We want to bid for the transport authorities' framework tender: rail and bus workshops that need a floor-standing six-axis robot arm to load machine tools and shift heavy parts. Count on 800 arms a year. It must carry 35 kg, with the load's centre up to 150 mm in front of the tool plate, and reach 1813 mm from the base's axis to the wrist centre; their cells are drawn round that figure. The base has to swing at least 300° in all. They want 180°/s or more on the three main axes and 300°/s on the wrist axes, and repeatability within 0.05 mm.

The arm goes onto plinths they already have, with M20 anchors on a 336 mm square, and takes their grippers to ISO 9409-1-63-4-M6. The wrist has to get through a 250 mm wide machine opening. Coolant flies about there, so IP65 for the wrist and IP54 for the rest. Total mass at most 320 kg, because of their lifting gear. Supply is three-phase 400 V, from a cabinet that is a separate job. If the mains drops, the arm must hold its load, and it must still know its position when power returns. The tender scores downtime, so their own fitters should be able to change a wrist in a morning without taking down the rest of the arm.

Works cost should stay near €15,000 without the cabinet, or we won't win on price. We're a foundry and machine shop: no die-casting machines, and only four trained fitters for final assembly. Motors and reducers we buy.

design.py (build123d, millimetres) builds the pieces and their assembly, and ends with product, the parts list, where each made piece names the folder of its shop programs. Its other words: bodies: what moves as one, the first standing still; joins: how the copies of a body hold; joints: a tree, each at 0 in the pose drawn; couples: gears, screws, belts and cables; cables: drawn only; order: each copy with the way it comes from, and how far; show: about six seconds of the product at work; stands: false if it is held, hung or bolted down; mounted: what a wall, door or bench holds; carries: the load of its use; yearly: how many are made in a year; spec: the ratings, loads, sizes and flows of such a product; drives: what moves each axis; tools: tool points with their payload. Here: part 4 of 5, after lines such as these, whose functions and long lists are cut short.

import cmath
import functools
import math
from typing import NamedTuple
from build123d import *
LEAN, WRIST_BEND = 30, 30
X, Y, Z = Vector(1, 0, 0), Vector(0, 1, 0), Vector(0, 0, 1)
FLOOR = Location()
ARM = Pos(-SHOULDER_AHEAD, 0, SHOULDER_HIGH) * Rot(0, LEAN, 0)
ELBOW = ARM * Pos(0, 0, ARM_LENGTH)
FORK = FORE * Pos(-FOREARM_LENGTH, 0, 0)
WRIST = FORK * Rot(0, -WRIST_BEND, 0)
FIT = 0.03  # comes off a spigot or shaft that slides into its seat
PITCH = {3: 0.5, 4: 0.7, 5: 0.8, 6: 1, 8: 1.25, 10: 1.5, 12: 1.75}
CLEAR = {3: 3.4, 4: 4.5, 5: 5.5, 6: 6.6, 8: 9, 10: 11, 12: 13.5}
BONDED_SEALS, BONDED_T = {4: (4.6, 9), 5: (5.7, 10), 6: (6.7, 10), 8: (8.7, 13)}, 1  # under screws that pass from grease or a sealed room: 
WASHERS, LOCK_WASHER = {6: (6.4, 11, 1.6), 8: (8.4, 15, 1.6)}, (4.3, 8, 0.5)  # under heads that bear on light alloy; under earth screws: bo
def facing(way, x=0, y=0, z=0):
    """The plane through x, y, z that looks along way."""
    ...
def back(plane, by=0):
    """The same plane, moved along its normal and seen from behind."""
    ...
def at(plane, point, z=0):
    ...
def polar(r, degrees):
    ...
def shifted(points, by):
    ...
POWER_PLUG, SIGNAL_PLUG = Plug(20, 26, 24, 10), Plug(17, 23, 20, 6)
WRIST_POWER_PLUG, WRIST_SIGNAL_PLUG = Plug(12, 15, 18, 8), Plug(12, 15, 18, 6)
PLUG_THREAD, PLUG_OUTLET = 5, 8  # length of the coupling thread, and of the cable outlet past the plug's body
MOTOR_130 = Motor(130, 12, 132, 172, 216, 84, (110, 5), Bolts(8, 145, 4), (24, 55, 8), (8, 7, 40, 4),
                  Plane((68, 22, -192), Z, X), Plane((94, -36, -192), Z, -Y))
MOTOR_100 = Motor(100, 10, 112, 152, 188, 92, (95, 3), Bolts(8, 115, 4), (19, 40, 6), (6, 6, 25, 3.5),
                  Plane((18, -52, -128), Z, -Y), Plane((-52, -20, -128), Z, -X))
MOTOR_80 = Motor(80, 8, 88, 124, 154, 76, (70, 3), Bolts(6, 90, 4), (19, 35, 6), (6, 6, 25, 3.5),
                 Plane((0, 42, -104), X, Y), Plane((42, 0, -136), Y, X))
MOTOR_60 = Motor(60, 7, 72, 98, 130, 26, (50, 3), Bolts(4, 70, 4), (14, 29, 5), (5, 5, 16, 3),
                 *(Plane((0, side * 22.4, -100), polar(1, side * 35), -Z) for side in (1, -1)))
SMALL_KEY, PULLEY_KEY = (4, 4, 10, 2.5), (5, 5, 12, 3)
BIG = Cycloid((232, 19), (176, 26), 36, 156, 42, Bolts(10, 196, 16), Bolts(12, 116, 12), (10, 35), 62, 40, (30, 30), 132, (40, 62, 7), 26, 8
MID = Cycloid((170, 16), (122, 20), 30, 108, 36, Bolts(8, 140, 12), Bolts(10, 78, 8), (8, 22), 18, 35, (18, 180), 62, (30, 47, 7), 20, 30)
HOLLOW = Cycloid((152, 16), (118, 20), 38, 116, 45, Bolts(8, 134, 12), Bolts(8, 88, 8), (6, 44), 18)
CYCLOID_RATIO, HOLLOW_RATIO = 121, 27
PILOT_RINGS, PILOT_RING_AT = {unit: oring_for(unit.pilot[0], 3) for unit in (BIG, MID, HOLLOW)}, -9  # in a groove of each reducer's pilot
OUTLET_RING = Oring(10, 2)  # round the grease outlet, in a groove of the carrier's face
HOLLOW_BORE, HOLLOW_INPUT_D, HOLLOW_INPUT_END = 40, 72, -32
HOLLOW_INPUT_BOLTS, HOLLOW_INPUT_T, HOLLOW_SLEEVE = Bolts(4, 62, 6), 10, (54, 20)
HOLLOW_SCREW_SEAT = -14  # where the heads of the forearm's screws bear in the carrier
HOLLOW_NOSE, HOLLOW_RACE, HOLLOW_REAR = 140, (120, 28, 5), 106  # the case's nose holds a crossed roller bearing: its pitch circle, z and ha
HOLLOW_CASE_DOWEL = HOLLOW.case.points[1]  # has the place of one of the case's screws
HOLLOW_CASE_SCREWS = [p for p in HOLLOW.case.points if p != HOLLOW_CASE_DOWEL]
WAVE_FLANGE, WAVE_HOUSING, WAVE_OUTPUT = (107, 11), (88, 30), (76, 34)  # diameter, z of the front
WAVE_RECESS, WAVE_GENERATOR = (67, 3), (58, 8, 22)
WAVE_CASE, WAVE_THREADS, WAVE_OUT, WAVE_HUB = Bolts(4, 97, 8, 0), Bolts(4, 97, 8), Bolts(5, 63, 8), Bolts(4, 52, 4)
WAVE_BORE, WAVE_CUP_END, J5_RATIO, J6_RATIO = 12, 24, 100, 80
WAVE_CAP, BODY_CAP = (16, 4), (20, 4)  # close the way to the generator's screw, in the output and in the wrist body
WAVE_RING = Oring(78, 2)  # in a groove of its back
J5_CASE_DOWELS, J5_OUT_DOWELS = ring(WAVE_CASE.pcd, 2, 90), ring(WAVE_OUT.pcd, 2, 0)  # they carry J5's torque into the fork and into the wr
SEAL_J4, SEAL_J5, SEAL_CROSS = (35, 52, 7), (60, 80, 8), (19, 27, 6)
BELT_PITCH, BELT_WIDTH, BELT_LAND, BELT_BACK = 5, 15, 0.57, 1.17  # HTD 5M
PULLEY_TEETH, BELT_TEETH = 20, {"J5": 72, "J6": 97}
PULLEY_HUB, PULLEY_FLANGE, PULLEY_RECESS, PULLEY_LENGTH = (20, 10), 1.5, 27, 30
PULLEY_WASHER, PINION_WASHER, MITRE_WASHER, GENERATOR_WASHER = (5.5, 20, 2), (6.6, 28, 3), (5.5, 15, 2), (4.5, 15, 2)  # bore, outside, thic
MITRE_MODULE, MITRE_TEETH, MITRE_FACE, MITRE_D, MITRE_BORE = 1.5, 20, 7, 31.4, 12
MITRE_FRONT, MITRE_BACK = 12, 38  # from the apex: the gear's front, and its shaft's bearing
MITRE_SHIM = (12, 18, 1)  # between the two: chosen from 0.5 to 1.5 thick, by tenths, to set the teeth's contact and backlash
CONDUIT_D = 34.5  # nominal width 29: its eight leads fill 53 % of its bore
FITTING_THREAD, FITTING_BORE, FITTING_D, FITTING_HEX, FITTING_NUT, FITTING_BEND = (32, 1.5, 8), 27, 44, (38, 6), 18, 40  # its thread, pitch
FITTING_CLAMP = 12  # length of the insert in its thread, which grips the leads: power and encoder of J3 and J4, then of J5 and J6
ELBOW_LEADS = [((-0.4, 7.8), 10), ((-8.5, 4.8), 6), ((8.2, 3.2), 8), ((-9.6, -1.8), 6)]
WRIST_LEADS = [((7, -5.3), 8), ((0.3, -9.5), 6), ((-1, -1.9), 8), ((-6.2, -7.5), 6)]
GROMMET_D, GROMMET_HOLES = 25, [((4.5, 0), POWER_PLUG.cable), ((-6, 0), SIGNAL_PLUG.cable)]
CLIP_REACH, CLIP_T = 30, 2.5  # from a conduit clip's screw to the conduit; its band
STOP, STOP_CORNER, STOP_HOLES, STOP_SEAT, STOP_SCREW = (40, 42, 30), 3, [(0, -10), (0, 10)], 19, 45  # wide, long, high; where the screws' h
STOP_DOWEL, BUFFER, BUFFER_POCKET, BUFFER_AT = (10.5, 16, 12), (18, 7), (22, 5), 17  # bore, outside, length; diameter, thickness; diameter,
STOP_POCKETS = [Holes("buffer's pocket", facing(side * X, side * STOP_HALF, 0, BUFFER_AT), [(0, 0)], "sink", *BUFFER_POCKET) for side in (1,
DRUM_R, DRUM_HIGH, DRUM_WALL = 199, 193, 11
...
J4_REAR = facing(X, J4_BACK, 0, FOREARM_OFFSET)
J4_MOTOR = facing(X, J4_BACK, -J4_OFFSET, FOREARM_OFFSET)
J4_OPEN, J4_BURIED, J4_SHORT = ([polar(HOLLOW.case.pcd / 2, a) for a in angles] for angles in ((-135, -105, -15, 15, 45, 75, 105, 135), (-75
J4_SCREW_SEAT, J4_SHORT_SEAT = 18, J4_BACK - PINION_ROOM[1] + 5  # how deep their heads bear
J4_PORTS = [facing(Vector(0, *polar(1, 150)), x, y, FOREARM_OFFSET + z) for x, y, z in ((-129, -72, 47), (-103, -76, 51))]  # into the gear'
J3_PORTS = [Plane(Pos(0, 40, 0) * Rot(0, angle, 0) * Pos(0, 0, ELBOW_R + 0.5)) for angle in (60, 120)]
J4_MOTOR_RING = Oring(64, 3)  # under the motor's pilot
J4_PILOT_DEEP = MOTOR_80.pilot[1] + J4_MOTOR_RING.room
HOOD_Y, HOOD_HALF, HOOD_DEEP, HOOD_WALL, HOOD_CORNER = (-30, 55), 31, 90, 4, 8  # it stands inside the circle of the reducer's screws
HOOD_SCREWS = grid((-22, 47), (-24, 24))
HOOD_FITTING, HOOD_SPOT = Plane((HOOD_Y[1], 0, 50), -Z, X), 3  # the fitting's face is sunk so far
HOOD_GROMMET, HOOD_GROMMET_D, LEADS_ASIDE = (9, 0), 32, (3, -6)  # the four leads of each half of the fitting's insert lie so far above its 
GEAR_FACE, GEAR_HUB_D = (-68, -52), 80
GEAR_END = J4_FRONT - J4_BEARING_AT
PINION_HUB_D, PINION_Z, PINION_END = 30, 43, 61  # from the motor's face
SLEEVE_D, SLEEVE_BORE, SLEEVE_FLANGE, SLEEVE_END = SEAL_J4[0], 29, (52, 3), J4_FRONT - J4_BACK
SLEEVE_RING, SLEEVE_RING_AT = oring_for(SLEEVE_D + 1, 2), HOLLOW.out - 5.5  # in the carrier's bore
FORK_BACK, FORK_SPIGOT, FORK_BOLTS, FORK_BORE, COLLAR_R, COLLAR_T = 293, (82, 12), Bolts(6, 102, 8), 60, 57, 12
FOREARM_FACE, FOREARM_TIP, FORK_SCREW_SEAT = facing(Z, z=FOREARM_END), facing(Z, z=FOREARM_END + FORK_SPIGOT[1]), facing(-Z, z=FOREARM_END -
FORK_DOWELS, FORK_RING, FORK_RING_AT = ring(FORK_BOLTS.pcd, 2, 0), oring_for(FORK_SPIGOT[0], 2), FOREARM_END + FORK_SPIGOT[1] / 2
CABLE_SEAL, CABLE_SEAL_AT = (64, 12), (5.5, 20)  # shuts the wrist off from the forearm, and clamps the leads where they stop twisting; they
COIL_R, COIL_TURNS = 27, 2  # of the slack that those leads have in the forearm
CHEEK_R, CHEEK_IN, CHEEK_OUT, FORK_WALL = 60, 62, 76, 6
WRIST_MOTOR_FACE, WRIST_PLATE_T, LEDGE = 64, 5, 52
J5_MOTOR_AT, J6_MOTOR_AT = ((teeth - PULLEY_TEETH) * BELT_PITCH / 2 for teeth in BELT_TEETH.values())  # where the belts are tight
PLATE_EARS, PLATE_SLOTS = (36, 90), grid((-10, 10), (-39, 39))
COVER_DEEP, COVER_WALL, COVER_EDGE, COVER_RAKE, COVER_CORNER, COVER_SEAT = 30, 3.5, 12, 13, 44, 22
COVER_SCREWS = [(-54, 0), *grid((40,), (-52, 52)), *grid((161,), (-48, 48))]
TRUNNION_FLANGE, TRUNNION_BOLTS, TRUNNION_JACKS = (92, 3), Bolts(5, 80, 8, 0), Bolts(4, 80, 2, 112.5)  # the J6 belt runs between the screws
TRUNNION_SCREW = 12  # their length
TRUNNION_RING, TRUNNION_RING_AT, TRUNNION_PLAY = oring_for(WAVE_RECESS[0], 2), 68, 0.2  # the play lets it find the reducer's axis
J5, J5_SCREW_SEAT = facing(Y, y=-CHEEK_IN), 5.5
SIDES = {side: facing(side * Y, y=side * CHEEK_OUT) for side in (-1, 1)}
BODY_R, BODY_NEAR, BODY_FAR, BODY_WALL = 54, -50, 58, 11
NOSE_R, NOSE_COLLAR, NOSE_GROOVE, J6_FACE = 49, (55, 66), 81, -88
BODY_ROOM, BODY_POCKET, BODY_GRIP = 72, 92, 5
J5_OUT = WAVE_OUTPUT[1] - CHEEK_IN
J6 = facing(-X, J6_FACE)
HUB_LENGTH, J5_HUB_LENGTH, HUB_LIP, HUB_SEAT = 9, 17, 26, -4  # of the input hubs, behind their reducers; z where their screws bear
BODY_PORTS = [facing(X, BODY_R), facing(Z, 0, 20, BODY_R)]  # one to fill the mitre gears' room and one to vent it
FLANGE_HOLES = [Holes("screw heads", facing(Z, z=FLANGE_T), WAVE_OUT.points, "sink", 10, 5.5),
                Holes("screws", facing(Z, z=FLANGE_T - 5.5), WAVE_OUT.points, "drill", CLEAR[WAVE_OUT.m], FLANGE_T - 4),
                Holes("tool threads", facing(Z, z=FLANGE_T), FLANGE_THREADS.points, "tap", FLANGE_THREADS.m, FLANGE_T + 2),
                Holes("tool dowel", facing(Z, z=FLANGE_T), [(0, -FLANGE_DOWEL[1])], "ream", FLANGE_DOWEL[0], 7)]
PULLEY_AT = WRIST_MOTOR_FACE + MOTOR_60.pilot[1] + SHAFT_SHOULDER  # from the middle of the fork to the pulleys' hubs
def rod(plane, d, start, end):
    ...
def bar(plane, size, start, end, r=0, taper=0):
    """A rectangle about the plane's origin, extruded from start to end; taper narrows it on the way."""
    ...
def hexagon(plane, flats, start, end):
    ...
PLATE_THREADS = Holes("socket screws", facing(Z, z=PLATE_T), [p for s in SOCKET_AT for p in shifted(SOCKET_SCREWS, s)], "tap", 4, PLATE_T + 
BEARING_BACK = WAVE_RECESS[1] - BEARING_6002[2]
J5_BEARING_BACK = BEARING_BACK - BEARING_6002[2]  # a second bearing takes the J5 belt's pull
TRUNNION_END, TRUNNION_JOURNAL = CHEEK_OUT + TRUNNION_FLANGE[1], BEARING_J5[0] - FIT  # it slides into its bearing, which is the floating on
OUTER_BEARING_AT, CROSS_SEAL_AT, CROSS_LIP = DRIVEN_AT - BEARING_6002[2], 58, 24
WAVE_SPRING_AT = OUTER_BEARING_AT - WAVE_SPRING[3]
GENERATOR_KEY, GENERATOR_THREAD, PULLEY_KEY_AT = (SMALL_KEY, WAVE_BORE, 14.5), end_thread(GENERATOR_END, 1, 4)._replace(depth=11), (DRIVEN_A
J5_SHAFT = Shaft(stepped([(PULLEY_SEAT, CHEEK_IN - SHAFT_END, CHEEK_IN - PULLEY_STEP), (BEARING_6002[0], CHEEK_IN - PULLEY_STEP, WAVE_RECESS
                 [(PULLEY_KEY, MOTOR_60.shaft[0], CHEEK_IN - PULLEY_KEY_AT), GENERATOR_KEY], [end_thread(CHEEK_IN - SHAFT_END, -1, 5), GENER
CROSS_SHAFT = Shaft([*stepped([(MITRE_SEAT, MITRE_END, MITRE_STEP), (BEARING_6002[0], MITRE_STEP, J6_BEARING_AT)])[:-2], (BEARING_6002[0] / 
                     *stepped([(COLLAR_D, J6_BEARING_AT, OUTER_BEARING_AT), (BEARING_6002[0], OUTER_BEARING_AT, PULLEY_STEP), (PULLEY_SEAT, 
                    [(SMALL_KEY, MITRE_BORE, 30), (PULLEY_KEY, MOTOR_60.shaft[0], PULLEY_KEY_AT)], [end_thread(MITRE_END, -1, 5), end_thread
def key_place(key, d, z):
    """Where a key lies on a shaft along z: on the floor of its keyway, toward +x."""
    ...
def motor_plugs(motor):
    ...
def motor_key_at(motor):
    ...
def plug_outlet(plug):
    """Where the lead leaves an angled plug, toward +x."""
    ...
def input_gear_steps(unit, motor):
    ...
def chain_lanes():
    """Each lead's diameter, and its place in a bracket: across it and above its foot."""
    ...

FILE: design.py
def fitting_mouth(bend):
    """Where the conduit enters its fitting; an elbow bends toward +x."""
    return Plane(Pos(FITTING_BEND, 0, FITTING_HEX[1] + 3) * Rot(0, bend, 0) * Pos(-FITTING_BEND, 0, FITTING_NUT))


def make_fitting(bend):
    mouth, (thread_d, _, length), (flats, high) = fitting_mouth(bend), FITTING_THREAD, FITTING_HEX
    with BuildPart() as fitting:
        add([rod(Plane.XY, thread_d, -length, high + 3), hexagon(Plane.XY, flats, 0, high), rod(mouth, FITTING_D, -FITTING_NUT, 0)])
        add([rod(Plane.XY, FITTING_BORE, -length, high + 3), rod(mouth, FITTING_BORE, -FITTING_NUT, 0), rod(mouth, CONDUIT_D, -12, 0)], mode=Mode.SUBTRACT)
        if bend:
            with BuildSketch(Plane.XY.offset(high + 3)):
                Circle(thread_d / 2)
                Circle(FITTING_BORE / 2, mode=Mode.SUBTRACT)
            revolve(axis=Axis((FITTING_BEND, 0, high + 3), Y), revolution_arc=bend)
    return fitting.part


def make_fitting_insert():
    start = -FITTING_THREAD[2]
    with BuildPart() as insert:
        add(rod(Plane.XY, FITTING_BORE, start, start + FITTING_CLAMP))
        add([rod(at(Plane.XY, p), d, start, start + FITTING_CLAMP) for p, d in (*ELBOW_LEADS, *WRIST_LEADS)], mode=Mode.SUBTRACT)
    return insert.part


def make_conduit_clip():
    """Its screw stands at the origin; the conduit runs along y."""
    eye = facing(Y, CLIP_REACH, 0, CONDUIT_D / 2 + CLIP_T)
    with BuildPart() as clip:
        add([rod(eye, CONDUIT_D + 2 * CLIP_T, -10, 10), bar(facing(Z, (CLIP_REACH - 10) / 2), (CLIP_REACH + 10, 20), 0, CLIP_T)])
        add([rod(eye, CONDUIT_D, -10, 10), rod(Plane.XY, CLEAR[8], 0, CLIP_T)], mode=Mode.SUBTRACT)
    return clip.part


# ================================================================ where everything goes, in the order in which it is put together
PLACES, BODIES, JOINS, SCREW_SIZES, ORING_SIZES = {}, {"base": []}, [], set(), set()


def on(frame, plane=Plane.XY, z=0, point=(0, 0)):
    return frame * plane.location * Pos(*point, z)


def spot(place, *point):
    return [round(v, 3) for v in (place * Pos(*(point or (0, 0, 0)))).position]


def heading(place, way=Z):
    return [round(v, 6) for v in (place * Pos(way)).position - place.position]


def copy(piece, body, place):
    """Notes one more copy of a piece, and gives its name."""
    PLACES.setdefault(piece, []).append(place)
    BODIES.setdefault(body, []).append(f"{piece}-{len(PLACES[piece])}")
    return BODIES[body][-1]


def step(names, place, travel, way=Z):
    """These come in from the place's z, or from another of its ways."""
    return {"put": names, "from": heading(place, way), "travel": travel}


def put(piece, body, place, travel, way=Z, points=((0, 0),), join=None):
    names = [copy(piece, body, place * Pos(*p)) for p in points]
    JOINS.extend([name, *join] for name in names if join)
    return step(names, place, travel, way)


def first(piece, body, place):
    return {"put": [copy(piece, body, place)]}


def screws(m, length, body, place, points=((0, 0),), deep=0):
    SCREW_SIZES.add((m, length))
    return put(f"Screw M{m}x{length}", body, place, length + deep + 2, points=points)


def sealed_screws(m, length, body, place, points=((0, 0),), deep=0):
    return [put(f"Bonded seal M{m}", body, place, length + deep, points=points), screws(m, length, body, place * Pos(0, 0, BONDED_T), points, deep)]


def washed_screws(m, length, body, place, points, deep=0):
    return [put(f"Washer M{m}", body, place, deep + 2, points=points), screws(m, length, body, place * Pos(0, 0, WASHERS[m][2]), points, deep)]


def oring(size, body, place, way=None):
    """Laid in from a way, or stretched over a shaft into its groove."""
    ORING_SIZES.add(size)
    name = copy("O-ring {}x{}".format(*size), body, place)
    return step([name], place, 10, way) if way else {"put": [name], "in_place": "opened"}


def dowels(piece, body, face, points, holder, travel=20, way=Z):
    """Their heads stand on the face, each turned so that its lands bear along the bolt circle."""
    names = [copy(piece, body, face * Pos(x, y) * Rot(0, 0, math.degrees(math.atan2(y, x)))) for x, y in points]
    JOINS.extend([name, holder, "glue"] for name in names)
    return step(names, face, travel, way)


def group(name, steps, place, travel, way=Z):
    """What is built aside, and then put in as one."""
    return [{"group": name, "steps": steps}, step([f"@{name}"], place, travel, way)]


def key(size, body, shaft, d, z):
    return put("Key {}x{}x{}".format(*size), body, on(shaft, key_place(size, d, z)), size[1] + 2)


def bearing(name, outer_body, inner_body, place, travel, way=Z):
    return step([copy(f"{name} outer ring", outer_body, place), copy(f"{name} inner ring", inner_body, place)], place, travel, way)


def seal(size, body, place, housing):
    return put("Shaft seal {}x{}".format(*size), body, place, 30, -Z, join=(housing, "press"))


def grease_plug(body, place):
    return put("Grease plug", body, place, 12)


def motor(size, body, joint, place, turn=0):
    """A motor, and the key in its shaft."""
    name, shaft = f"Motor {size.frame}", place * Rot(0, 0, turn)
    parts = [*(copy(f"{name} {part}", body, place) for part in ("stator", "brake", "encoder")), copy(f"{name} rotor", f"{joint} rotor", shaft)]
    return [{"put": parts}, key(size.key, f"{joint} rotor", shaft, size.shaft[0], motor_key_at(size))]


def plugs(size, body, place):
    names = ("Wrist power plug", "Wrist encoder plug") if size is MOTOR_60 else ("Power plug", "Encoder plug")
    return [put(name, body, on(place, mouth), PLUG_THREAD + 1) for name, mouth in zip(names, (size.power, size.signal))]


def reducer(unit, name, body, place, carrier_body, carrier_place):
    """A cycloidal reducer with its O-rings and dowel."""
    (dowel, radius), face = unit.dowel, carrier_place * Pos(0, 0, unit.out)
    parts = [copy(f"{name} case", body, place), copy(f"{name} carrier", carrier_body, carrier_place)]
    outlet = [oring(OUTLET_RING, carrier_body, face * Pos(*polar(unit.outlet[0], -unit.outlet[1]), -OUTLET_RING.room / 2), Z)] if unit.outlet else []
    return [{"put": parts}, oring(PILOT_RINGS[unit], body, place * Pos(0, 0, PILOT_RING_AT)), dowels(f"Dowel {dowel}", carrier_body, face, [(radius, 0)], parts[1]), *outlet]


def main_motor(joint, size, unit, name, body, place, housing):
    """The seal, then the motor with the reducer's input gear on its shaft."""
    face = place * Pos(0, 0, -unit.motor_gap)
    steps = [*motor(size, body, joint, face), put(f"{name} input gear", f"{joint} rotor", place, 60),
             *sealed_screws(size.shaft[2], unit.draw, f"{joint} rotor", place * Pos(0, 0, input_gear_steps(unit, size)[1][2]))]
    return [seal(unit.seal, body, face * Pos(0, 0, size.pilot[1] + 3), housing), *group(f"{joint} motor", steps, face, 140, -Z),
            screws(size.bolts.m, MOTOR_SCREW, body, on(face, back(Plane.XY, -size.flange)), size.bolts.points, size.length), *plugs(size, body, face)]


def stop_block(body, place):
    """Its hollow dowels are shut in between the floors of their two seats."""
    block = put("Stop block", body, place, 30)
    buffers = [put("Stop buffer", body, on(place, pocket.plane, -pocket.depth), 10, join=(block["put"][0], "glue")) for pocket in STOP_POCKETS]
    return [put("Hollow dowel", body, place * Pos(0, 0, -STOP_DOWEL[2] / 2), 10, points=STOP_HOLES), block, screws(10, STOP_SCREW, body, place * Pos(0, 0, STOP_SEAT), STOP_HOLES), *buffers]


def pulley(name, body, place):
    """The place is where a motor's pulley has its hub's end."""
    return [put(name, body, place, 30), put("Pulley washer", body, place * Pos(0, 0, PULLEY_RECESS), 5), put("Pulley screw", body, place * Pos(0, 0, PULLEY_RECESS + PULLEY_WASHER[2]), 14)]


def mitre(body, apex):
    """Its shim and key, the gear, and the screw that draws them up."""
    front = on(apex, back(Plane.XY, MITRE_FRONT))
    return [put("Mitre shim", body, apex * Pos(0, 0, MITRE_BACK - MITRE_SHIM[2]), 30, -Z), key(SMALL_KEY, body, apex, *CROSS_SHAFT.keys[0][1:]), put("Mitre gear", body, apex, 30, -Z), put("Mitre washer", body, front, 5), screws(5, 12, body, front * Pos(0, 0, MITRE_WASHER[2]))]


def wave(names, bodies, places):
    """Case, output and generator of one strain wave reducer."""
    return [copy(*part) for part in zip(names, bodies, places)]


def generator_screw(body, place, output_body, output, deep=0):
    """Draws the wave generator against its shaft's shoulder, through the output, which a cap then closes."""
    end = place * Pos(0, 0, WAVE_GENERATOR[2])
    return [put("Generator washer", body, end, 14 + deep), screws(4, 12, body, end * Pos(0, 0, GENERATOR_WASHER[2]), deep=10 + deep),
            put("End cap 16", output_body, place * Pos(0, 0, WAVE_OUTPUT[1]), 6 + deep, join=(f"{output}-1", "press"))]


def wave_ring(body, place):
    return oring(WAVE_RING, body, place * Pos(0, 0, WAVE_RING.room / 2), -Z)


def hub_screws(body, place, length):
    return screws(4, 12, body, on(place, facing(-Z, z=HUB_SEAT)), WAVE_HUB.points, length + HUB_SEAT)


def gland(name, place):
    return [put("Gland gasket", "base", place * Pos(0, 0, -(GASKET_GAP + GASKET_T) / 2), BOX_DEEP), step([copy(name + part, "base", place) for part in ("", " seal")], place, BOX_DEEP + 8)]


def fitting(name, body, place, insert):
    return step([copy(name, body, place), copy(f"{name} insert", body, insert)], place, 12)


def earth_screw(place, travel):
    """On a bare seat."""
    return [put("Earth terminal", "base", place, travel), put("Lock washer", "base", place * Pos(0, 0, TERMINAL_T), 5), screws(4, 8, "base", place * Pos(0, 0, TERMINAL_T + LOCK_WASHER[2]))]


def base_steps():
    shelf, pipe, pin = on(FLOOR, SHELF_SEAT), on(FLOOR, J1_OUTLET), on(FLOOR, PIN_SEAT.plane)
    return [first("Base", "base", FLOOR), put("Stop pin", "base", pin, PIN_DEEP + 2), put("Pin ring", "base", pin * Pos(0, 0, PIN_TOP - NECK_TOP - PIN_RING[2]), 14, join=("Stop pin-1", "glue")),
            put("Set screw", "base", on(FLOOR, PIN_SCREW_AT, -FIT / 2), NECK_WIDE / 2), *earth_screw(BASE_TERMINAL, DRUM_HIGH),
            put("Chain shelf", "base", shelf, 30), put("Shelf screw", "base", shelf * Pos(0, 0, SHELF_T - 0.22), 14, points=SHELF_SCREWS),
            put("Grease pipe", "base", pipe, PIPE[1] + 20), grease_plug("base", pipe * Pos(0, 0, PIPE[1])),
            put("Drain valve", "base", on(FLOOR, BASE_DRAINS.plane), DRAIN_VALVE[1] + 2, points=BASE_DRAINS.points, join=("Base-1", "press")),
            put("Drum seal", "base", Pos(0, 0, DRUM_RIM), 12, join=("Base-1", "glue"))]


def chain_steps():
    """With the turret on. The fixed end is screwed through the window, the moving one through the turret's floor."""
    window = on(FLOOR, SERVICE)

    def by_window(name, body, plane, rise):
        return {"put": [copy(name, body, on(FLOOR, plane))], "path": [heading(window, Z * 2), [0, 0, rise], heading(window, Z * 130)]}
    return [by_window("Chain anchor", "base", FIXED_END, 35), screws(5, 16, "base", on(FLOOR, ANCHOR_PAD, ANCHOR_PLATE[2]), ANCHOR_HOLES),
            by_window("Chain bracket", "turret", MOVING_END, -55), screws(4, 20, "turret", on(FLOOR, back(MOVING_END, CHAIN_TOP - TURRET_FLOOR)), BRACKET_HOLES),
            put("Service cover", "base", window, 10), put("Lid screw", "base", window * Pos(0, 0, SERVICE_T), 12, points=SERVICE_SCREWS)]

def connector_box_steps():
    box, plate = on(FLOOR, BOX), on(FLOOR, PLATE)
    outside = plate * Pos(0, 0, PLATE_T)
    board, battery, earth = (on(box, BOX_BOSS, 0, p) for p in (BOARD_AT, BATTERY_AT, EARTH_AT))
    sockets = [first("Connector plate", "base", plate),
               put("Socket gasket", "base", outside * Pos(0, 0, (GASKET_GAP - GASKET_T) / 2), 5, points=SOCKET_AT), put("Harness socket", "base", outside * Pos(0, 0, GASKET_GAP), 20, points=SOCKET_AT),
               *sealed_screws(4, 10, "base", outside * Pos(0, 0, GASKET_GAP + SOCKET_FLANGE), PLATE_THREADS.points)]
    return [put("Connector box", "base", box, 20), *sealed_screws(6, 16, "base", on(box, BOX_PAD), BOX_SCREWS),
            *(s for name, p in GLAND_AT.items() for s in gland(name, on(box, BOX_PAD, GASKET_GAP, p))),
            put("Battery board", "base", board, BOX_DEEP), screws(3, 6, "base", board * Pos(0, 0, BOARD_T), BOARD_HOLES),
            put("Battery pad", "base", on(FLOOR, BOX, BOX_WALL, BATTERY_AT), BOX_DEEP, join=("Connector box-1", "glue")),
            put("Battery pack", "base", battery, BOX_DEEP), put("Battery strap", "base", battery, BOX_DEEP), screws(4, 8, "base", battery * Pos(0, 0, STRAP_T), STRAP_HOLES),
            *earth_screw(earth, BOX_DEEP),
            put("Box gasket", "base", on(FLOOR, BOX, BOX_DEEP + (BOX_GASKET_GAP - BOX_GASKET_T) / 2), 10),
            *group("connector plate", sockets, plate, 40), screws(5, 16, "base", outside, PLATE_SCREWS)]


def turret_steps():
    j1, j2, plate = on(FLOOR, J1), on(FLOOR, J2), on(FLOOR, J2_PLATE)
    lid = Pos(0, 0, TURRET_RIM + LID_GAP)
    return [first("Turret", "turret", FLOOR),
            *group("J1 reducer", reducer(BIG, "Main reducer", "turret", j1, "base", on(FLOOR, J1_CARRIER)), j1, 60), screws(10, BIG.screw, "turret", j1 * Pos(0, 0, BIG.flange[1]), BIG.case.points),
            *(grease_plug("turret", on(FLOOR, port)) for port in (*J1_PORTS, *J2_PORTS)), *main_motor("J1", MOTOR_130, BIG, "Main reducer", "turret", j1, "Turret-1"),
            *group("J2 reducer", reducer(BIG, "Main reducer", "turret", j2, "lower arm", on(ARM, facing(Y, y=BARREL_FAR))), j2, 60),
            screws(10, BIG.screw, "turret", j2 * Pos(0, 0, BIG.flange[1]), BIG.case.points), *stop_block("turret", on(FLOOR, J2_STOP)),
            *group("motor plate", [first("Shoulder motor plate", "turret", plate), oring(PILOT_RINGS[BIG], "turret", plate * Pos(0, 0, J2_PLATE_RING_AT)), grease_plug("turret", on(plate, J2_DRAIN))], plate, 40),
            screws(8, 20, "turret", plate * Pos(0, 0, J2_PLATE_T - J2_PLATE_HEADS.depth), J2_PLATE_BOLTS.points),
            *main_motor("J2", MOTOR_130, BIG, "Main reducer", "turret", j2, "Shoulder motor plate-1"),
            fitting("Conduit fitting", "turret", on(FLOOR, TAIL_FITTING), TAIL_INSERT),
            put("Lid gasket", "turret", lid * Pos(0, 0, -(LID_GAP + LID_GASKET_T) / 2), 20), put("Turret lid", "turret", lid, 20), put("Lid screw", "turret", lid * Pos(0, 0, LID_T), 12, points=LID_SCREWS),
            put("Grommet 2", "turret", lid * Pos(0, 0, LID_T), 10, points=LID_GROMMETS, join=("Turret lid-1", "snap"))]


def arm_steps():
    return [first("Lower arm", "lower arm", ARM),
            *(put("Core plug", "lower arm", on(ARM, facing(-Y, y=ARM_INNER, z=z), -PLUG_SUNK - PLUG_T), 15, join=("Lower arm-1", "glue")) for z in ARM_PLUGS),
            *stop_block("lower arm", on(ARM, J3_STOP)), *(grease_plug("lower arm", on(ARM, port)) for port in ARM_OUTLETS),
            *(s for face in CLIP_FACES for s in (put("Conduit clip", "lower arm", on(ARM, face), 10), screws(8, 16, "lower arm", on(ARM, face, CLIP_T)))),
            *washed_screws(8, 16, "lower arm", on(ARM, TIP_BOSS), [(0, 0)])]


def carrier_screws(index, seat, unit, length):
    return screws(unit.output.m, length, "lower arm", on(ARM, back(seat, -ARM_HUB_WALL[index])), unit.output.points)


def elbow_steps():
    j3 = on(ELBOW, J3)
    return [first("Elbow housing", "elbow", ELBOW),
            *group("J3 reducer", reducer(MID, "Elbow reducer", "elbow", j3, "lower arm", j3), j3, 60), screws(8, MID.screw, "elbow", j3 * Pos(0, 0, MID.flange[1]), MID.case.points),
            *main_motor("J3", MOTOR_100, MID, "Elbow reducer", "elbow", j3, "Elbow housing-1"), *(grease_plug("elbow", on(ELBOW, port)) for port in (*J4_PORTS, *J3_PORTS))]


def forearm_steps():
    j4 = on(ELBOW, J4)
    return [first("Forearm", "forearm", j4), put("Cable sleeve", "forearm", j4, 30, -Z, join=("Forearm-1", "glue")), oring(SLEEVE_RING, "forearm", j4 * Pos(0, 0, SLEEVE_RING_AT)),
            *group("J4 reducer", hollow_reducer(j4), j4, 160, -Z),
            *sealed_screws(8, 80, "forearm", on(j4, back(Plane.XY, HOLLOW_SCREW_SEAT)), HOLLOW.output.points),
            put("J4 gear", "J4 gear", j4, 100, -Z), screws(4, 45, "J4 gear", on(j4, back(Plane.XY, GEAR_FACE[0])), HOLLOW_INPUT_BOLTS.points),
            bearing("Gear bearing", "elbow", "J4 gear", j4 * Pos(0, 0, GEAR_END), 40, -Z)]


def hollow_reducer(place):
    steps = reducer(HOLLOW, "Hollow reducer", "elbow", place, "forearm", place)
    steps[0]["put"].append(copy("Hollow reducer input", "J4 gear", place))
    return [*steps, dowels(f"Dowel {HOLLOW.dowel[0]}", "elbow", on(place, facing(-Z)), [(HOLLOW_CASE_DOWEL[0], -HOLLOW_CASE_DOWEL[1])], "Hollow reducer case-1")]


def j4_drive_steps():
    face, rear = on(ELBOW, back(J4_MOTOR)), on(ELBOW, J4_REAR)
    motor_steps = [*motor(MOTOR_80, "elbow", "J4", face), put("J4 pinion", "J4 rotor", face, 40),
                   put("Pinion washer", "J4 rotor", face * Pos(0, 0, PINION_END), 5), screws(6, 40, "J4 rotor", face * Pos(0, 0, PINION_END + PINION_WASHER[2]))]
    top = HOOD * Pos(0, 0, HOOD_DEEP)
    hood_steps = [first("Cable hood", "elbow", HOOD), put("Grommet 4", "elbow", top, 12, points=[HOOD_GROMMET], join=("Cable hood-1", "snap")), fitting("Conduit elbow", "elbow", CONDUIT_ELBOW, HOOD_INSERT)]
    return [*washed_screws(8, 110, "elbow", rear * Pos(0, 0, -J4_SCREW_SEAT), J4_OPEN, J4_SCREW_SEAT), *washed_screws(8, 110, "elbow", rear * Pos(0, 0, -J4_SCREW_SEAT), J4_BURIED, CROWN_RIB[2] - J4_BACK + J4_SCREW_SEAT),
            *sealed_screws(8, 50, "elbow", rear * Pos(0, 0, -J4_SHORT_SEAT), J4_SHORT, J4_SHORT_SEAT), seal(SEAL_J4, "elbow", on(ELBOW, back(J4_REAR, -1)), "Elbow housing-1"),
            oring(J4_MOTOR_RING, "elbow", on(ELBOW, J4_MOTOR, J4_MOTOR_RING.room / 2 - J4_PILOT_DEEP), Z), *group("J4 motor", motor_steps, face, 90, -Z),
            screws(6, 20, "elbow", on(face, back(Plane.XY, -MOTOR_80.flange)), MOTOR_80.bolts.points, MOTOR_80.length),
            put("Hood gasket", "elbow", rear * Pos(0, 0, (GASKET_GAP - GASKET_T) / 2), 10), *group("hood", hood_steps, HOOD, 160), screws(5, 100, "elbow", top, HOOD_SCREWS), *plugs(MOTOR_80, "elbow", face)]


def j6_drive_steps():
    j6 = on(WRIST, J6)
    shaft = j6 * Rot(0, 0, J6_MESH)
    return [first("J6 input shaft", "J6 input", shaft), bearing("Bearing 6002", "wrist", "J6 input", shaft * Pos(0, 0, J6_FACE + MITRE_BACK), 40, -Z),
            *mitre("J6 input", shaft * Pos(0, 0, J6_FACE)),
            put("Input hub", "wrist", j6, 40), bearing("Bearing 6002", "wrist", "J6 input", shaft * Pos(0, 0, BEARING_BACK), 40),
            {"put": [copy("Circlip", "J6 input", shaft * Pos(0, 0, WAVE_RECESS[1]))], "in_place": "opened"}, key(SMALL_KEY, "J6 input", shaft, *GENERATOR_KEY[1:]),
            step(wave(J6_WAVE, ("wrist", "flange", "J6 input"), (j6, j6, shaft)), j6, 30), hub_screws("wrist", j6, HUB_LENGTH), wave_ring("wrist", j6), *generator_screw("J6 input", shaft, "flange", J6_WAVE[1])]


def wrist_body_steps():
    j5, far = on(FORK, J5), on(WRIST, facing(Y))
    return [first("Wrist body", "wrist", WRIST), dowels("Short dowel", "wrist", on(WRIST, facing(-Y, y=J5_OUT)), J5_OUT_DOWELS, "Wrist body-1", 35),
            step(wave(J5_WAVE, ("forearm", "wrist", "J5 input"), (j5, on(WRIST, J5), j5)), j5, 40, -Z), wave_ring("forearm", j5),
            *sealed_screws(5, 12, "wrist", far * Pos(0, 0, J5_OUT + BODY_GRIP), WAVE_OUT.points, BODY_FAR - J5_OUT), *(grease_plug("wrist", on(WRIST, port)) for port in BODY_PORTS),
            bearing("Trunnion bearing", "wrist", "forearm", far * Pos(0, 0, MITRE_BACK), 30), seal(SEAL_J5, "wrist", on(far, back(Plane.XY, BODY_FAR - 2)), "Wrist body-1")]


def flange_steps():
    j6 = on(WRIST, J6)
    flange = j6 * Pos(0, 0, WAVE_OUTPUT[1])
    return [*group("J6 drive", j6_drive_steps(), j6, 100), screws(4, 20, "wrist", j6 * Pos(0, 0, WAVE_FLANGE[1]), WAVE_CASE.points),
            put("Tool flange", "flange", flange, 10), screws(5, 12, "flange", on(flange, FLANGE_HOLES[1].plane), WAVE_OUT.points)]


def wrist_motor_place(side):
    """Both motors have their power socket on top, and their leads leave toward the middle of the room."""
    return on(FORK, facing(side * Y, J5_MOTOR_AT if side < 0 else J6_MOTOR_AT), WRIST_MOTOR_FACE) * Rot(0, 0, 180 * (side > 0))


def wrist_motor_steps(joint, side):
    face, turn = wrist_motor_place(side), BELT_TEETH[joint] % 2 * 180 / PULLEY_TEETH
    steps = [*motor(MOTOR_60, "forearm", joint, face, turn), put("Wrist motor plate", "forearm", face, 35),
             screws(4, 12, "forearm", on(face, back(Plane.XY, -MOTOR_60.flange)), MOTOR_60.bolts.points, MOTOR_60.length),
             *pulley("Pulley 20", f"{joint} rotor", face * Rot(0, 0, turn) * Pos(0, 0, PULLEY_AT - WRIST_MOTOR_FACE))]
    return group(f"{joint} motor", steps, face, 150)


def belt_steps(joint, side, driven_body):
    """The belt is hooked over the motor's pulley and slid sideways onto the driven one; then the motor is drawn back by its plate and screwed down."""
    hub = on(FORK, facing(side * Y), PULLEY_AT)
    belt = copy(f"{joint} belt", "forearm", hub * Pos(0, 0, (PULLEY_HUB[1] + PULLEY_LENGTH) / 2))
    return [*pulley("Driven pulley", driven_body, hub), {"put": [belt], "in_place": "wound"}, screws(4, 12, "forearm", wrist_motor_place(side) * Pos(0, 0, WRIST_PLATE_T), PLATE_SLOTS)]


def wrist_steps():
    """The wrist is built, set and run on the bench."""
    j5, far = on(FORK, J5), on(FORK, facing(Y))
    j5_input = [first("J5 input shaft", "J5 input", j5), *(bearing("Bearing 6002", "forearm", "J5 input", j5 * Pos(0, 0, z), 40, -Z) for z in (BEARING_BACK, J5_BEARING_BACK)),
                put("J5 bearing hub", "forearm", j5, 45, -Z), *(key(size, "J5 input", j5, d, z) for size, d, z in J5_SHAFT.keys)]
    cross = [first("Trunnion", "forearm", far), oring(TRUNNION_RING, "forearm", far * Pos(0, 0, TRUNNION_RING_AT)), seal(SEAL_CROSS, "forearm", on(far, back(Plane.XY, CROSS_SEAL_AT + SEAL_CROSS[2])), "Trunnion-1"),
             bearing("Bearing 6002", "forearm", "cross shaft", far * Pos(0, 0, MITRE_BACK), 15, -Z), put("Cross shaft", "cross shaft", far, 80), put("Wave spring", "forearm", far * Pos(0, 0, WAVE_SPRING_AT), 45),
             bearing("Bearing 6002", "forearm", "cross shaft", far * Pos(0, 0, OUTER_BEARING_AT), 45), key(PULLEY_KEY, "cross shaft", far, *CROSS_SHAFT.keys[1][1:]), *mitre("cross shaft", far)]
    return [first("Wrist fork", "forearm", FORK), {"group": "wrist body", "steps": wrist_body_steps()}, {"put": ["@wrist body"], "path": [heading(FORK, Y), heading(FORK, X * -130)]},
            *group("J5 input", j5_input, j5, 45, -Z), hub_screws("forearm", j5, J5_HUB_LENGTH),
            dowels("Pull dowel", "forearm", j5, J5_CASE_DOWELS, "Wrist fork-1", 30, -Z),
            *sealed_screws(4, 20, "forearm", on(FORK, SIDES[-1], -J5_SCREW_SEAT), WAVE_THREADS.points), *generator_screw("J5 input", j5, "wrist", J5_WAVE[1], CHEEK_OUT - J5_OUT),
            put("End cap 20", "wrist", far * Pos(0, 0, J5_OUT + BODY_WALL), CHEEK_OUT - J5_OUT, join=("Wrist body-1", "press")), *flange_steps(),
            *group("trunnion", cross, far, 80), put("Trunnion screw with thread lock", "forearm", far * Pos(0, 0, TRUNNION_END), TRUNNION_SCREW + 2, points=TRUNNION_BOLTS.points),
            *wrist_motor_steps("J5", -1), *wrist_motor_steps("J6", 1), *belt_steps("J5", -1, "J5 input"), *belt_steps("J6", 1, "cross shaft")]


def wrist_screw(seat, point, length=30):
    """Its washer and then the screw go sideways into their flute, and then home."""
    path = [heading(seat, Z * (length + 2)), heading(seat, Vector(point).normalized() * 20)]
    return [{"put": s["put"], "path": path} for s in washed_screws(FORK_BOLTS.m, length, "forearm", seat, [point])]


def wrist_joint_steps():
    """The leads go in by the neck as the wrist goes on, and are plugged in through its windows."""
    j4 = on(ELBOW, J4)
    return [put("Cable seal", "forearm", on(j4, FOREARM_TIP, -CABLE_SEAL[1]), 20, join=("Forearm-1", "press")), oring(FORK_RING, "forearm", j4 * Pos(0, 0, FORK_RING_AT)),
            dowels("Dowel 6", "forearm", on(j4, FOREARM_FACE), FORK_DOWELS, "Forearm-1"), *group("wrist", wrist_steps(), FORK, 20, -X),
            *(s for point in FORK_BOLTS.points for s in wrist_screw(on(j4, FORK_SCREW_SEAT), point)), {"put": [copy("Neck boot", "forearm", j4)], "in_place": "opened"},
            *(s for side in SIDES for s in plugs(MOTOR_60, "forearm", wrist_motor_place(side))),
            *(s for plane in SIDES.values() for s in (put("Cover gasket", "forearm", on(FORK, plane, (GASKET_GAP - GASKET_T) / 2), 40), put("Side cover", "forearm", on(FORK, plane, GASKET_GAP), 40),
                                                      screws(4, 30, "forearm", on(FORK, plane, GASKET_GAP + COVER_SEAT), COVER_SCREWS)))]


JOINS += [["Trunnion bearing outer ring-1", "Wrist body-1", "press"], ["Gear bearing inner ring-1", "J4 gear-1", "press"], ["Neck boot-1", "Forearm-1", "press"]]
J5_WAVE, J6_WAVE = ("Wave reducer case", "Wave reducer output", "Wave generator"), ("Flange reducer case", "Flange reducer output", "Flange reducer generator")
DOWELS, DOWEL_OUT = {10: 28, 8: 24, 6: 20}, 9  # length by diameter; length of their heads, which stand out of a carrier
J6_MESH = 180 / MITRE_TEETH - WRIST_BEND  # the J6 mitre gear's turn that brings it into mesh
BASE_TERMINAL = on(FLOOR, BASE_EARTH) * Rot(0, 0, 90)
HOOD = on(ELBOW, J4_REAR, GASKET_GAP)
CONDUIT_ELBOW, HOOD_INSERT = (on(HOOD, HOOD_FITTING, -HOOD_SPOT) * Rot(0, 0, turn) for turn in (60, 90))
TAIL_INSERT = on(FLOOR, TAIL_FITTING) * Rot(0, 0, 60)
ORDER = [
    *base_steps(),
    *group("turret", turret_steps(), FLOOR, 80), screws(12, 40, "base", on(FLOOR, facing(-Z, z=DECK_TOP - DECK)), BIG.output.points),
    *chain_steps(), *connector_box_steps(),
    *group("lower arm", arm_steps(), ARM, 60, Y), carrier_screws(0, ARM_J2, BIG, 40),
    *group("elbow", elbow_steps(), ELBOW, 60, -Y), carrier_screws(1, ARM_J3, MID, 35),
    *group("forearm", forearm_steps(), ELBOW, 130, -X), *j4_drive_steps(), *wrist_joint_steps()]


def copies(name, piece):
    return [place * piece for place in PLACES[name]]


# ================================================================ cables
def route(body, frame, radius, *corners):
    """Straights from corner to corner, with bends of one radius."""
    points = [(frame * Pos(c)).position for c in corners]
    ways = [(b - a).normalized() for a, b in zip(points, points[1:])]
    rows = [(points[0], ways[0])]
    for corner, before, after in zip(points[1:], ways, ways[1:]):
        reach = radius * math.tan(math.radians(before.get_angle(after)) / 2)
        rows += [(corner - before * reach, before), (corner + after * reach, after)]
    rows.append((points[-1], ways[-1]))
    return [[body, [round(v, 2) for v in p], [round(v, 3) for v in way]] for k, (p, way) in enumerate(rows) if not k or (p - rows[k - 1][0]).length > 1]


def via(body, frame, point, way):
    return [body, spot(frame, *point), heading(frame, Vector(way).normalized())]


def beside(middle, frame, point, spread=1):
    """A lead that keeps its place in a bundle along this middle line; it starts at the point, in the frame. The bundle's end opens out by spread."""
    across, before, rows = (frame * Pos(point)).position - Vector(middle[0][1]), Vector(middle[0][2]), []
    for body, place, way in middle:
        if before.get_angle(Vector(way)) > 0.1:
            across, before = across.rotate(Axis((0, 0, 0), before.cross(Vector(way))), before.get_angle(Vector(way))), Vector(way)
        rows.append([body, [round(v, 2) for v in Vector(place) + across * (spread if place is middle[-1][1] else 1)], way])
    return rows


def cable(d, through, finish="black rubber"):
    return {"d": d, "finish": finish, "through": through}


def outlet(frame, face, mouth, plug, run):
    """A plug's cable outlet, and a corner straight on from it, in the frame."""
    place = frame.inverse() * face * mouth.location * Pos(plug_outlet(plug))
    return place.position, (place * Pos(run, 0, 0)).position


def chain():
    def round_drum(body, angle, r, z, way):
        return via(body, Rot(0, 0, angle), (r, 0, z), (0, way, 0))
    low, high, middle = BASE_FLOOR + CHAIN[1] / 2, CHAIN_TOP - CHAIN[1] / 2, sum(CHAIN_R) / 2
    return cable(CHAIN[1], [via("base", FIXED_END.location, (0, BRACKET_LONG / 2, CHAIN[1] / 2), Y), *(round_drum("base", a, CHAIN_R[0], low, 1) for a in (100, CHAIN_BEND)),
                            via("base", Rot(0, 0, CHAIN_BEND + math.degrees((high - low) / 2 / middle)), (middle, 0, (low + high) / 2), Z),
                            *(round_drum("turret", a, CHAIN_R[1], high, -1) for a in (CHAIN_BEND, 90)), via("turret", MOVING_END.location, (0, -BRACKET_LONG / 2, CHAIN[1] / 2), Y)], "black plastic")


def into_chain(body, end, way, bundle, lanes):
    """Fans a bundle's leads, (diameter, rows), out into these lanes of a bracket, which they enter along its y or against it."""
    def outward(lead):
        return lead[0], (end.location.inverse() * Pos(lead[1][-1][1])).position.dot(Vector(1, 0, 0.5))
    return [cable(d, [*rows, *(via(body, end.location, (x, way * y * BRACKET_LONG / 2, high), Y * way) for y in (-1, 1))]) for (d, rows), (_, x, high) in zip(sorted(bundle, key=outward), sorted(lanes))]


def base_leads():
    """From each gland through the neck, and into the chain's fixed end."""
    box, leads = on(FLOOR, BOX), []
    corners = {"Encoder gland": [(110, -44, 54), (114, 0, 74)], "Power gland": [(170, 0, 54), (154, 28, 50)], "Wrist power gland": [(170, 44, 54), (156, 66, 38)]}
    for name, centre in GLAND_AT.items():
        middle, holes = route("base", FLOOR, 42, spot(box, *centre, GLAND_TOP), *corners[name]), [hole for hole in GLAND_HOLES[name] if hole[1] > EARTH_WIRE]
        bundle = [(d, beside(middle, box * Pos(*centre, GLAND_TOP), p)) for p, d in holes]
        leads += into_chain("base", FIXED_END, 1, bundle, [lane for lane in chain_lanes() if lane[0] == holes[0][1]])
    return leads


def turret_leads():
    """From the chain's moving end, the four inner leads rise through the lid to J1 and J2, and the other eight turn up into the conduit."""
    j1, j2 = (on(FLOOR, plane, -BIG.motor_gap) for plane in (J1, J2))
    lanes, leads, start = chain_lanes(), [], TAIL_INSERT * Pos(0, 0, -FITTING_THREAD[2])
    for mouth, plug, (hole, d), aside in zip((MOTOR_130.power, MOTOR_130.signal), (POWER_PLUG, SIGNAL_PLUG), GROMMET_HOLES, (-90, -78)):
        end, corner = outlet(FLOOR, j2, mouth, plug, 1)
        ways = [outlet(FLOOR, j1, mouth, plug, 25), (end, (corner.X, aside, corner.Z), (20, aside, 466), (100, aside + 25, 430))]
        for way, (x, y), lane in zip(ways, shifted(LID_GROMMETS, hole), [lane for lane in lanes if lane[0] == d][1::-1]):
            lanes.remove(lane)
            ends = [spot(MOVING_END.location, lane[1], along, lane[2]) for along in (BRACKET_LONG / 2 + 22, -BRACKET_LONG / 2)]
            leads.append(cable(d, route("turret", FLOOR, 2 * d + 12, *way, (x, y, 345), (x, y, ends[0][2]), *ends)))
    (x, y, z), low = start.position, CHAIN_TOP - CHAIN[1] / 2
    middle = route("turret", FLOOR, 42, (x, y, z), (x, y - 42, z), (156, -45, z), (156, -45, low), (159, 37, low))
    return leads + into_chain("turret", MOVING_END, -1, [(d, beside(middle, start, p, 1.5)) for p, d in (*ELBOW_LEADS, *WRIST_LEADS)], lanes)


def conduit():
    tail, hood = on(FLOOR, TAIL_FITTING) * fitting_mouth(0).location, CONDUIT_ELBOW * fitting_mouth(45).location
    clips = [via("lower arm", on(ARM, face), (CLIP_REACH, 0, CONDUIT_D / 2 + CLIP_T), -Y) for face in CLIP_FACES]
    # It hangs free between fittings and clips. The bight over J3 is 700 long, and keeps a radius of 105 through the range; both are tied to their links
    round_turret = [via("turret", FLOOR, (140, 252, 276), (-1, 0.4, 0.2)), via("turret", FLOOR, (-120, 244, 334), (-1, -0.1, 1)), via("lower arm", ARM, (38, 256, 6), (-0.3, 0.2, 1))]
    round_elbow = [via("lower arm", ARM, (48, 313, 748), (0.1, 0.4, 1)), via("elbow", ELBOW, (25, 339, 150), (-0.7, -0.1, 1)), via("elbow", ELBOW, (-55, 250, 226), (-0.3, -1, 0.1))]
    return cable(CONDUIT_D, [via("turret", tail, (0, 0, -10), Z), *round_turret, *clips, *round_elbow, via("elbow", hood, (0, 0, -10), -Z)], "black plastic")


def from_hood_fitting(holes, radius, x, z):
    """Four leads from the fitting's insert, round one bend, to this place on the hood's middle plane."""
    start = HOOD_INSERT * Pos(0, 0, -FITTING_THREAD[2])
    first_x, _, high = (HOOD.inverse() * start).position
    middle = route("elbow", HOOD, radius, (first_x, 0, high), (x, 0, high), (x, 0, z))
    return [(d, beside(middle, start, p)) for p, d in holes]

def elbow_leads():
    """Through the hood's grommet to the plugs of J3 and J4."""
    motors = [(on(ELBOW, J3, -MID.motor_gap), MOTOR_100), (on(ELBOW, back(J4_MOTOR)), MOTOR_80)]
    plugged = [(face, mouth, plug) for face, size in motors for mouth, plug in zip((size.power, size.signal), motor_plugs(size))]
    ways = [(40, [(66, -16, 100)], 14), (46, [(24, -32, 82), (-36, -62, 62)], 12), (50, [(40, -20, 124)], 18), (32, [(36, 12, 87)], 24)]  # x of the first corner, further corners, run into the plug
    leads = []
    for (d, rows), socket, (x, corners, run) in zip(from_hood_fitting(ELBOW_LEADS, 38, HOOD_GROMMET[0] - LEADS_ASIDE[0], HOOD_DEEP + 3), plugged, ways):
        start = (ELBOW.inverse() * Pos(rows[-1][1])).position
        leads.append(cable(d, [*rows[:-1], *route("elbow", ELBOW, 3.2 * d, start, (x, start.Y, start.Z), *corners, *outlet(ELBOW, *socket, run)[::-1])]))
    return leads


def coil(start, end):
    """A lead's slack in the forearm: it swells to a helix and closes again, between two points of the fork's frame."""
    first, last = (complex(p.Y, p.Z) for p in (start, end))

    def point(t):
        eased = t * t * (3 - 2 * t)
        r = abs(first) + (abs(last) - abs(first)) * eased + (COIL_R - (abs(first) + abs(last)) / 2) * math.sin(math.pi * t) ** 2
        return Vector(start.X + (end.X - start.X) * t, *polar(r, math.degrees(cmath.phase(first) + cmath.phase(last / first) * eased) - 360 * COIL_TURNS * eased))
    return [via("forearm", FORK, point(k / 16), point(k / 16 + 0.001) - point(k / 16 - 0.001)) for k in range(1, 16)]


def wrist_leads():
    """Clamped in the hood's fitting and in the forearm's mouth, with their slack between. In the wrist they pass over and under the motors; those of J6 turn round first."""
    (aside, high), mouth, leads = CABLE_SEAL_AT, FORK_BACK - FORK_SPIGOT[1] + CABLE_SEAL[1], []
    bundle = iter(from_hood_fitting(WRIST_LEADS, 44, LEADS_ASIDE[1], SLEEVE_END - HOLLOW.out))
    for side in SIDES:
        for socket, plug, up in zip((MOTOR_60.power, MOTOR_60.signal), motor_plugs(MOTOR_60), (1, -1)):
            end, corner = outlet(FORK, wrist_motor_place(side), socket, plug, 9)
            (d, rows), y, z = next(bundle), -side * aside, 36.5 * up
            near = [(196, y + 2, z), (168, end.Y - 8, z)] if side < 0 else [(196, y, z), (130, y + 14, z), (130, end.Y - 1, z)]
            clamp = Vector(mouth, y, high * up)
            slack = coil((FORK.inverse() * Pos(rows[-1][1])).position, clamp)
            leads.append(cable(d, [*rows, *slack, *route("forearm", FORK, 3.1 * d, clamp, (262, y, high * up), (220, y, z), *near, corner, end)]))
    return leads


def box_leads():
    """The leads' cores, slack enough to take the plate off; the pack's leads; the board's lead; the earth wires of box and base."""
    box, low, high = on(FLOOR, BOX), GLAND_TOP, BOX_DEEP + BOX_GASKET_GAP + PLATE_T + GASKET_GAP - SOCKET_INSERT
    (bx, by), (px, py), (ex, ey), seat = BOARD_AT, BATTERY_AT, EARTH_AT, BOX_BOSS.origin.Z
    middle, top, cell, (power, signal) = (low + high) / 2, seat + BOARD_T, seat + BATTERY_SIZE[2] / 2, SOCKET_AT[::-1]
    holes = [(d, *shifted([p], centre)[0]) for name, centre in GLAND_AT.items() for p, d in GLAND_HOLES[name]]
    cores, earth = [(d - 2.5, x, y, x + (50 if d >= WRIST_POWER_PLUG.cable else -50)) for d, x, y in holes[1:]], holes[0][1:]
    terminal, barrel = ((box.inverse() * BASE_TERMINAL * Pos(0, -along, 2.5)).position for along in (18, 34))
    return [*(cable(d, route("base", box, 24.5, (x, y, low), (x, y, middle), (x, y + 56, middle), (end, y + 56, middle), (end, y, middle), (end, y, high)), "grey plastic") for d, x, y, end in cores),
            *(cable(2, route("base", box, 7, (px - 16, py + BATTERY_SIZE[1] / 2, cell + side), (px - 16, 46, cell + side), (14, 46, cell + side), (-6, by + side, 42), (bx + 32, by + side, 42), (bx + 32, by + side, top)), colour)
              for side, colour in ((1.25, "red plastic"), (-1.25, "black plastic"))),
            cable(4, route("base", box, 13, (bx, by - 10, top), (bx, by - 10, middle), (*signal, middle), (*signal, high)), "grey plastic"),
            cable(EARTH_WIRE, route("base", box, 12.5, (ex, ey - 18, seat + 2.5), (ex, -48, seat + 2.5), (power[0], -48, middle - 12), (*power, middle), (*power, high)), "green plastic"),
            cable(EARTH_WIRE, route("base", box, 12.5, terminal, barrel, (*earth, -40), (*earth, middle), (-14, -48, middle + 4), (30, -48, middle + 4), (30, power[1], middle + 4), (30, power[1], high)), "green plastic")]


# ================================================================ the list of pieces
def thread(d, plane, point, deep, pitch=None, male=False):
    return {"male": male, "d": d, "pitch": pitch or PITCH[d], "from": spot(on(FLOOR, plane, 0, point)), "to": spot(on(FLOOR, plane, -deep, point))}


def threads(bolts, plane, deep):
    return [thread(bolts.m, plane, p, deep) for p in bolts.points]


def made(name, material, finish, **more):
    return {name: {"folder": name.lower().replace(" ", "_"), "material": material, "finish": finish, **more}}


def bought(name, sold_as, material, finish, grams, tapped=(), **more):
    return {name: {"bought": sold_as, "material": material, "finish": finish, "grams": grams, **({"threads": list(tapped)} if tapped else {}), **more}}


def motor_pieces(size, rating, brake, grams):
    name, sold_as = f"Motor {size.frame}", f"AC servo motor, {size.frame} frame, {rating}, with shaft seal, 24 V spring brake of {brake} N m and 23-bit absolute encoder"
    sockets = {on_brake: [thread(plug.thread, mouth, (0, 0), PLUG_THREAD + 1, 1) for mouth, plug in zip((size.power, size.signal), motor_plugs(size)) if (mouth.origin.Z > -size.brake - 3) == on_brake] for on_brake in (True, False)}
    return (bought(f"{name} stator", sold_as, "steel", MOTOR_BLACK, grams[0])
            | bought(f"{name} brake", sold_as, "steel", MOTOR_BLACK, grams[1], sockets[True]) | bought(f"{name} encoder", sold_as, "aluminium", MOTOR_BLACK, grams[2], sockets[False])
            | bought(f"{name} rotor", sold_as, "steel", "ground steel", grams[3], [thread(size.shaft[2], facing(Z, z=size.shaft[1]), (0, 0), 2.4 * size.shaft[2])]))


def cycloid_pieces(name, unit, torque, grams):
    sold_as = f"two-stage cycloidal reducer with main bearings, {CYCLOID_RATIO} to 1, {torque} N m"
    return (bought(f"{name} case", sold_as, "steel", WHITE, grams[0]) | bought(f"{name} input gear", sold_as, "hardened steel", "ground steel", grams[2])
            | bought(f"{name} carrier", sold_as, "steel", "ground steel", grams[1], threads(unit.output, facing(Z, z=unit.out), 2 * unit.output.m)))


def wave_pieces(names, ratio, rated, average, peak):
    sold_as = f"strain wave reducer, size 25, with sealed crossed roller bearing, {ratio} to 1, {average} N m on average ({rated} at 2000 rpm), {peak} at peak, 5600 rpm at most"
    case, output, generator = names
    return (bought(case, sold_as, "steel", "blackened steel", 950, [*threads(WAVE_THREADS, facing(-Z), WAVE_FLANGE[1]), *threads(WAVE_HUB, facing(-Z, z=WAVE_RECESS[1]), 7)])
            | bought(output, sold_as, "steel", "blackened steel", 375, threads(WAVE_OUT, facing(Z, z=WAVE_OUTPUT[1]), 9)) | bought(generator, sold_as, "steel", "ground steel", 170))


def bearing_pieces(name, sold_as, grams):
    return bought(f"{name} outer ring", sold_as, "bearing steel", "ground steel", grams[0]) | bought(f"{name} inner ring", sold_as, "bearing steel", "ground steel", grams[1])


def plug_piece(name, plug, sold_as, grams):
    return bought(name, f"keyed angled plug with coupling thread, {sold_as}", "zinc", MOTOR_BLACK, grams, [thread(plug.thread, Plane.XY, (0, 0), PLUG_THREAD, 1, True)])


def dowel_piece(name, d, length, head, more=""):
    sold_as = f"diamond locating pin {d} x {length}, hardened and ground to {d - FIT:g}: round shank, relieved head {head} long{more}"
    return bought(name, sold_as, "hardened steel", "ground steel", round(0.006 * d ** 2 * (length - 0.43 * head), 1))


def gland_pieces(name):
    sold_as = f"brass cable gland M{GLAND_M} x {GLAND_PITCH}, with strain relief and a seal for cables of {', '.join(str(d) for _, d in GLAND_HOLES[name])} mm, IP68"
    return bought(name, sold_as, "brass", "nickel", 85, [thread(GLAND_M, Plane.XY, (0, 0), 8, GLAND_PITCH, True)]) | bought(f"{name} seal", sold_as, "rubber", "black rubber", 7)


def fitting_pieces(name, kind, grams):
    d, pitch, length = FITTING_THREAD
    sold_as = f"{kind} brass conduit fitting M{d} x {pitch}, for {CONDUIT_D} mm conduit, with a split strain-relief insert for eight cables of 6 to 10 mm"
    return bought(name, sold_as, "brass", "black plastic", grams, [thread(d, Plane.XY, (0, 0), length, pitch, True)]) | bought(f"{name} insert", sold_as, "rubber", "black rubber", 3)


WHITE, MOTOR_BLACK, IRON, ALLOY = "#f1f1ef paint", "#2b2b2d paint", "ductile iron", "aluminium A356"
# The light-alloy castings are solution treated and aged (T6, 165 MPa yield) before they are machined, which their routes leave out
# With 35 kg at 150 from the flange the J4 reducer's bearing has 380 N m at rest, and 1150 with any one of J1 to J3 at its peak torque
HOLLOW_UNIT = f"hollow cycloidal reducer, {HOLLOW_RATIO} to 1, 118 N m, 295 at peak, with a crossed roller main bearing of {HOLLOW_RACE[0]} pitch, 48.6 kN static; tilting moment 1400 N m, 2800 in an emergency stop"
PIECES = functools.reduce(dict.__or__, [
    *(made(name, IRON, WHITE) for name in ("Base", "Turret", "Lower arm")),
    *(made(name, ALLOY, WHITE) for name in ("Connector box", "Shoulder motor plate", "Elbow housing", "Cable hood", "Forearm", "Wrist fork", "Side cover", "Wrist body")),
    made("Connector plate", "mild steel S235", WHITE), made("Turret lid", "steel DC01", WHITE), *(made(name, "steel DC01", "zinc steel") for name in ("Battery strap", "Chain shelf")), made("Wrist motor plate", "mild steel S235", "zinc steel"),
    *(made(name, "rubber NBR", "black rubber") for name in ("Box gasket", "Cover gasket", "Hood gasket", "Stop buffer")), made("Lid gasket", "foam", "black rubber"), made("Battery board", "FR4", "green plastic"),
    made("Core plug", "aluminium 6061-T6", WHITE), made("Stop block", "steel C45", WHITE),
    made("Cable sleeve", "steel C45", "bright steel"), *(made(name, "aluminium 6061-T6", "aluminium") for name in ("Input hub", "J5 bearing hub")),
    *(made(name, "case-hardening steel 16MnCr5", "ground steel") for name in ("J4 gear", "J4 pinion")),
    *(made(name, "steel C45", "bright steel") for name in ("Trunnion", "J5 input shaft", "J6 input shaft", "Cross shaft")), made("Tool flange", "alloy steel 42CrMo4", "blackened steel"),
    made("Stop pin", "structural steel S355", "zinc steel"), made("Service cover", "steel DC01", WHITE), made("Neck boot", "rubber NBR", "#f1f1ef plastic"),
    motor_pieces(MOTOR_130, "400 V 3 kW, 14.3 N m, 4500 rpm at most", 23, (7400, 2300, 600, 2600)), motor_pieces(MOTOR_100, "400 V 1.8 kW, 5.7 N m, 5000 rpm at most", 9, (3600, 1200, 300, 1300)),
    motor_pieces(MOTOR_80, "400 V 1 kW, 3.2 N m, 6000 rpm at most", 3.2, (2000, 700, 250, 750)), motor_pieces(MOTOR_60, "400 V 600 W, 1.9 N m, 6000 rpm at most", 1.9, (1050, 400, 80, 350)),
    cycloid_pieces("Main reducer", BIG, 1570, (4900, 14600, 560)), cycloid_pieces("Elbow reducer", MID, 590, (2250, 3700, 170)),
    bought("Hollow reducer case", HOLLOW_UNIT, "steel", "#8a8a8c paint", 2200, [thread(HOLLOW.case.m, facing(-Z), (x, -y), HOLLOW.flange[1]) for x, y in HOLLOW_CASE_SCREWS]),
    bought("Hollow reducer carrier", HOLLOW_UNIT, "steel", "ground steel", 3500),
    bought("Hollow reducer input", HOLLOW_UNIT, "hardened steel", "ground steel", 560, threads(HOLLOW_INPUT_BOLTS, facing(-Z, z=HOLLOW_INPUT_END), HOLLOW_INPUT_T)),
    wave_pieces(J5_WAVE, J5_RATIO, 87, 140, 204), wave_pieces(J6_WAVE, J6_RATIO, 82, 113, 178),
    bought("Mitre gear", f"hardened mitre gear, module {MITRE_MODULE}, {MITRE_TEETH} teeth, bore {MITRE_BORE}, keyway", "hardened steel", "blackened steel", 55),
    *(bought(name, f"timing pulley HTD 5M, {PULLEY_TEETH} teeth, 15 mm belt, {kind}, bore 14, keyway", "aluminium 6061", "aluminium", grams) for name, kind, grams in (("Pulley 20", "two flanges", 30), ("Driven pulley", "without flanges", 22))),
    *(bought(f"{joint} belt", f"timing belt round-tooth 5 mm, 15 wide, endless, {BELT_PITCH * n} long, {n} teeth", "rubber", "black rubber", n // 4) for joint, n in BELT_TEETH.items()),
    bearing_pieces("Bearing 6002", "deep groove ball bearing 6002-2RS, 15 x 32 x 9, sealed both sides, radial, 5.6 kN", (20, 10)),
    bearing_pieces("Gear bearing", "thin section bearing 50 x 65 x 7, radial, 6.1 kN", (30, 21)), bearing_pieces("Trunnion bearing", "thin section bearing 60 x 78 x 10, radial, 11.4 kN", (62, 42)),
    *(bought("Shaft seal {}x{}".format(*size), "rotary shaft seal {} x {} x {}, type A, {}".format(*size, grade), "rubber", "black rubber", size[1] // 3)
      for size, grade in ((BIG.seal, "fkm"), (MID.seal, "fkm"), (SEAL_J4, "nbr"), (SEAL_J5, "nbr"), (SEAL_CROSS, "fkm"))),  # fluororubber on the shafts that turn at motor speed
    *(bought(f"End cap {d}", f"sealing end cap {d} x {thick}, nbr on a steel cup", "rubber", "black rubber", d // 10) for d, thick in (WAVE_CAP, BODY_CAP)),
    *({"O-ring {}x{}".format(*size): {"bought": "ORING {}x{}".format(*size)}} for size in sorted(ORING_SIZES)),
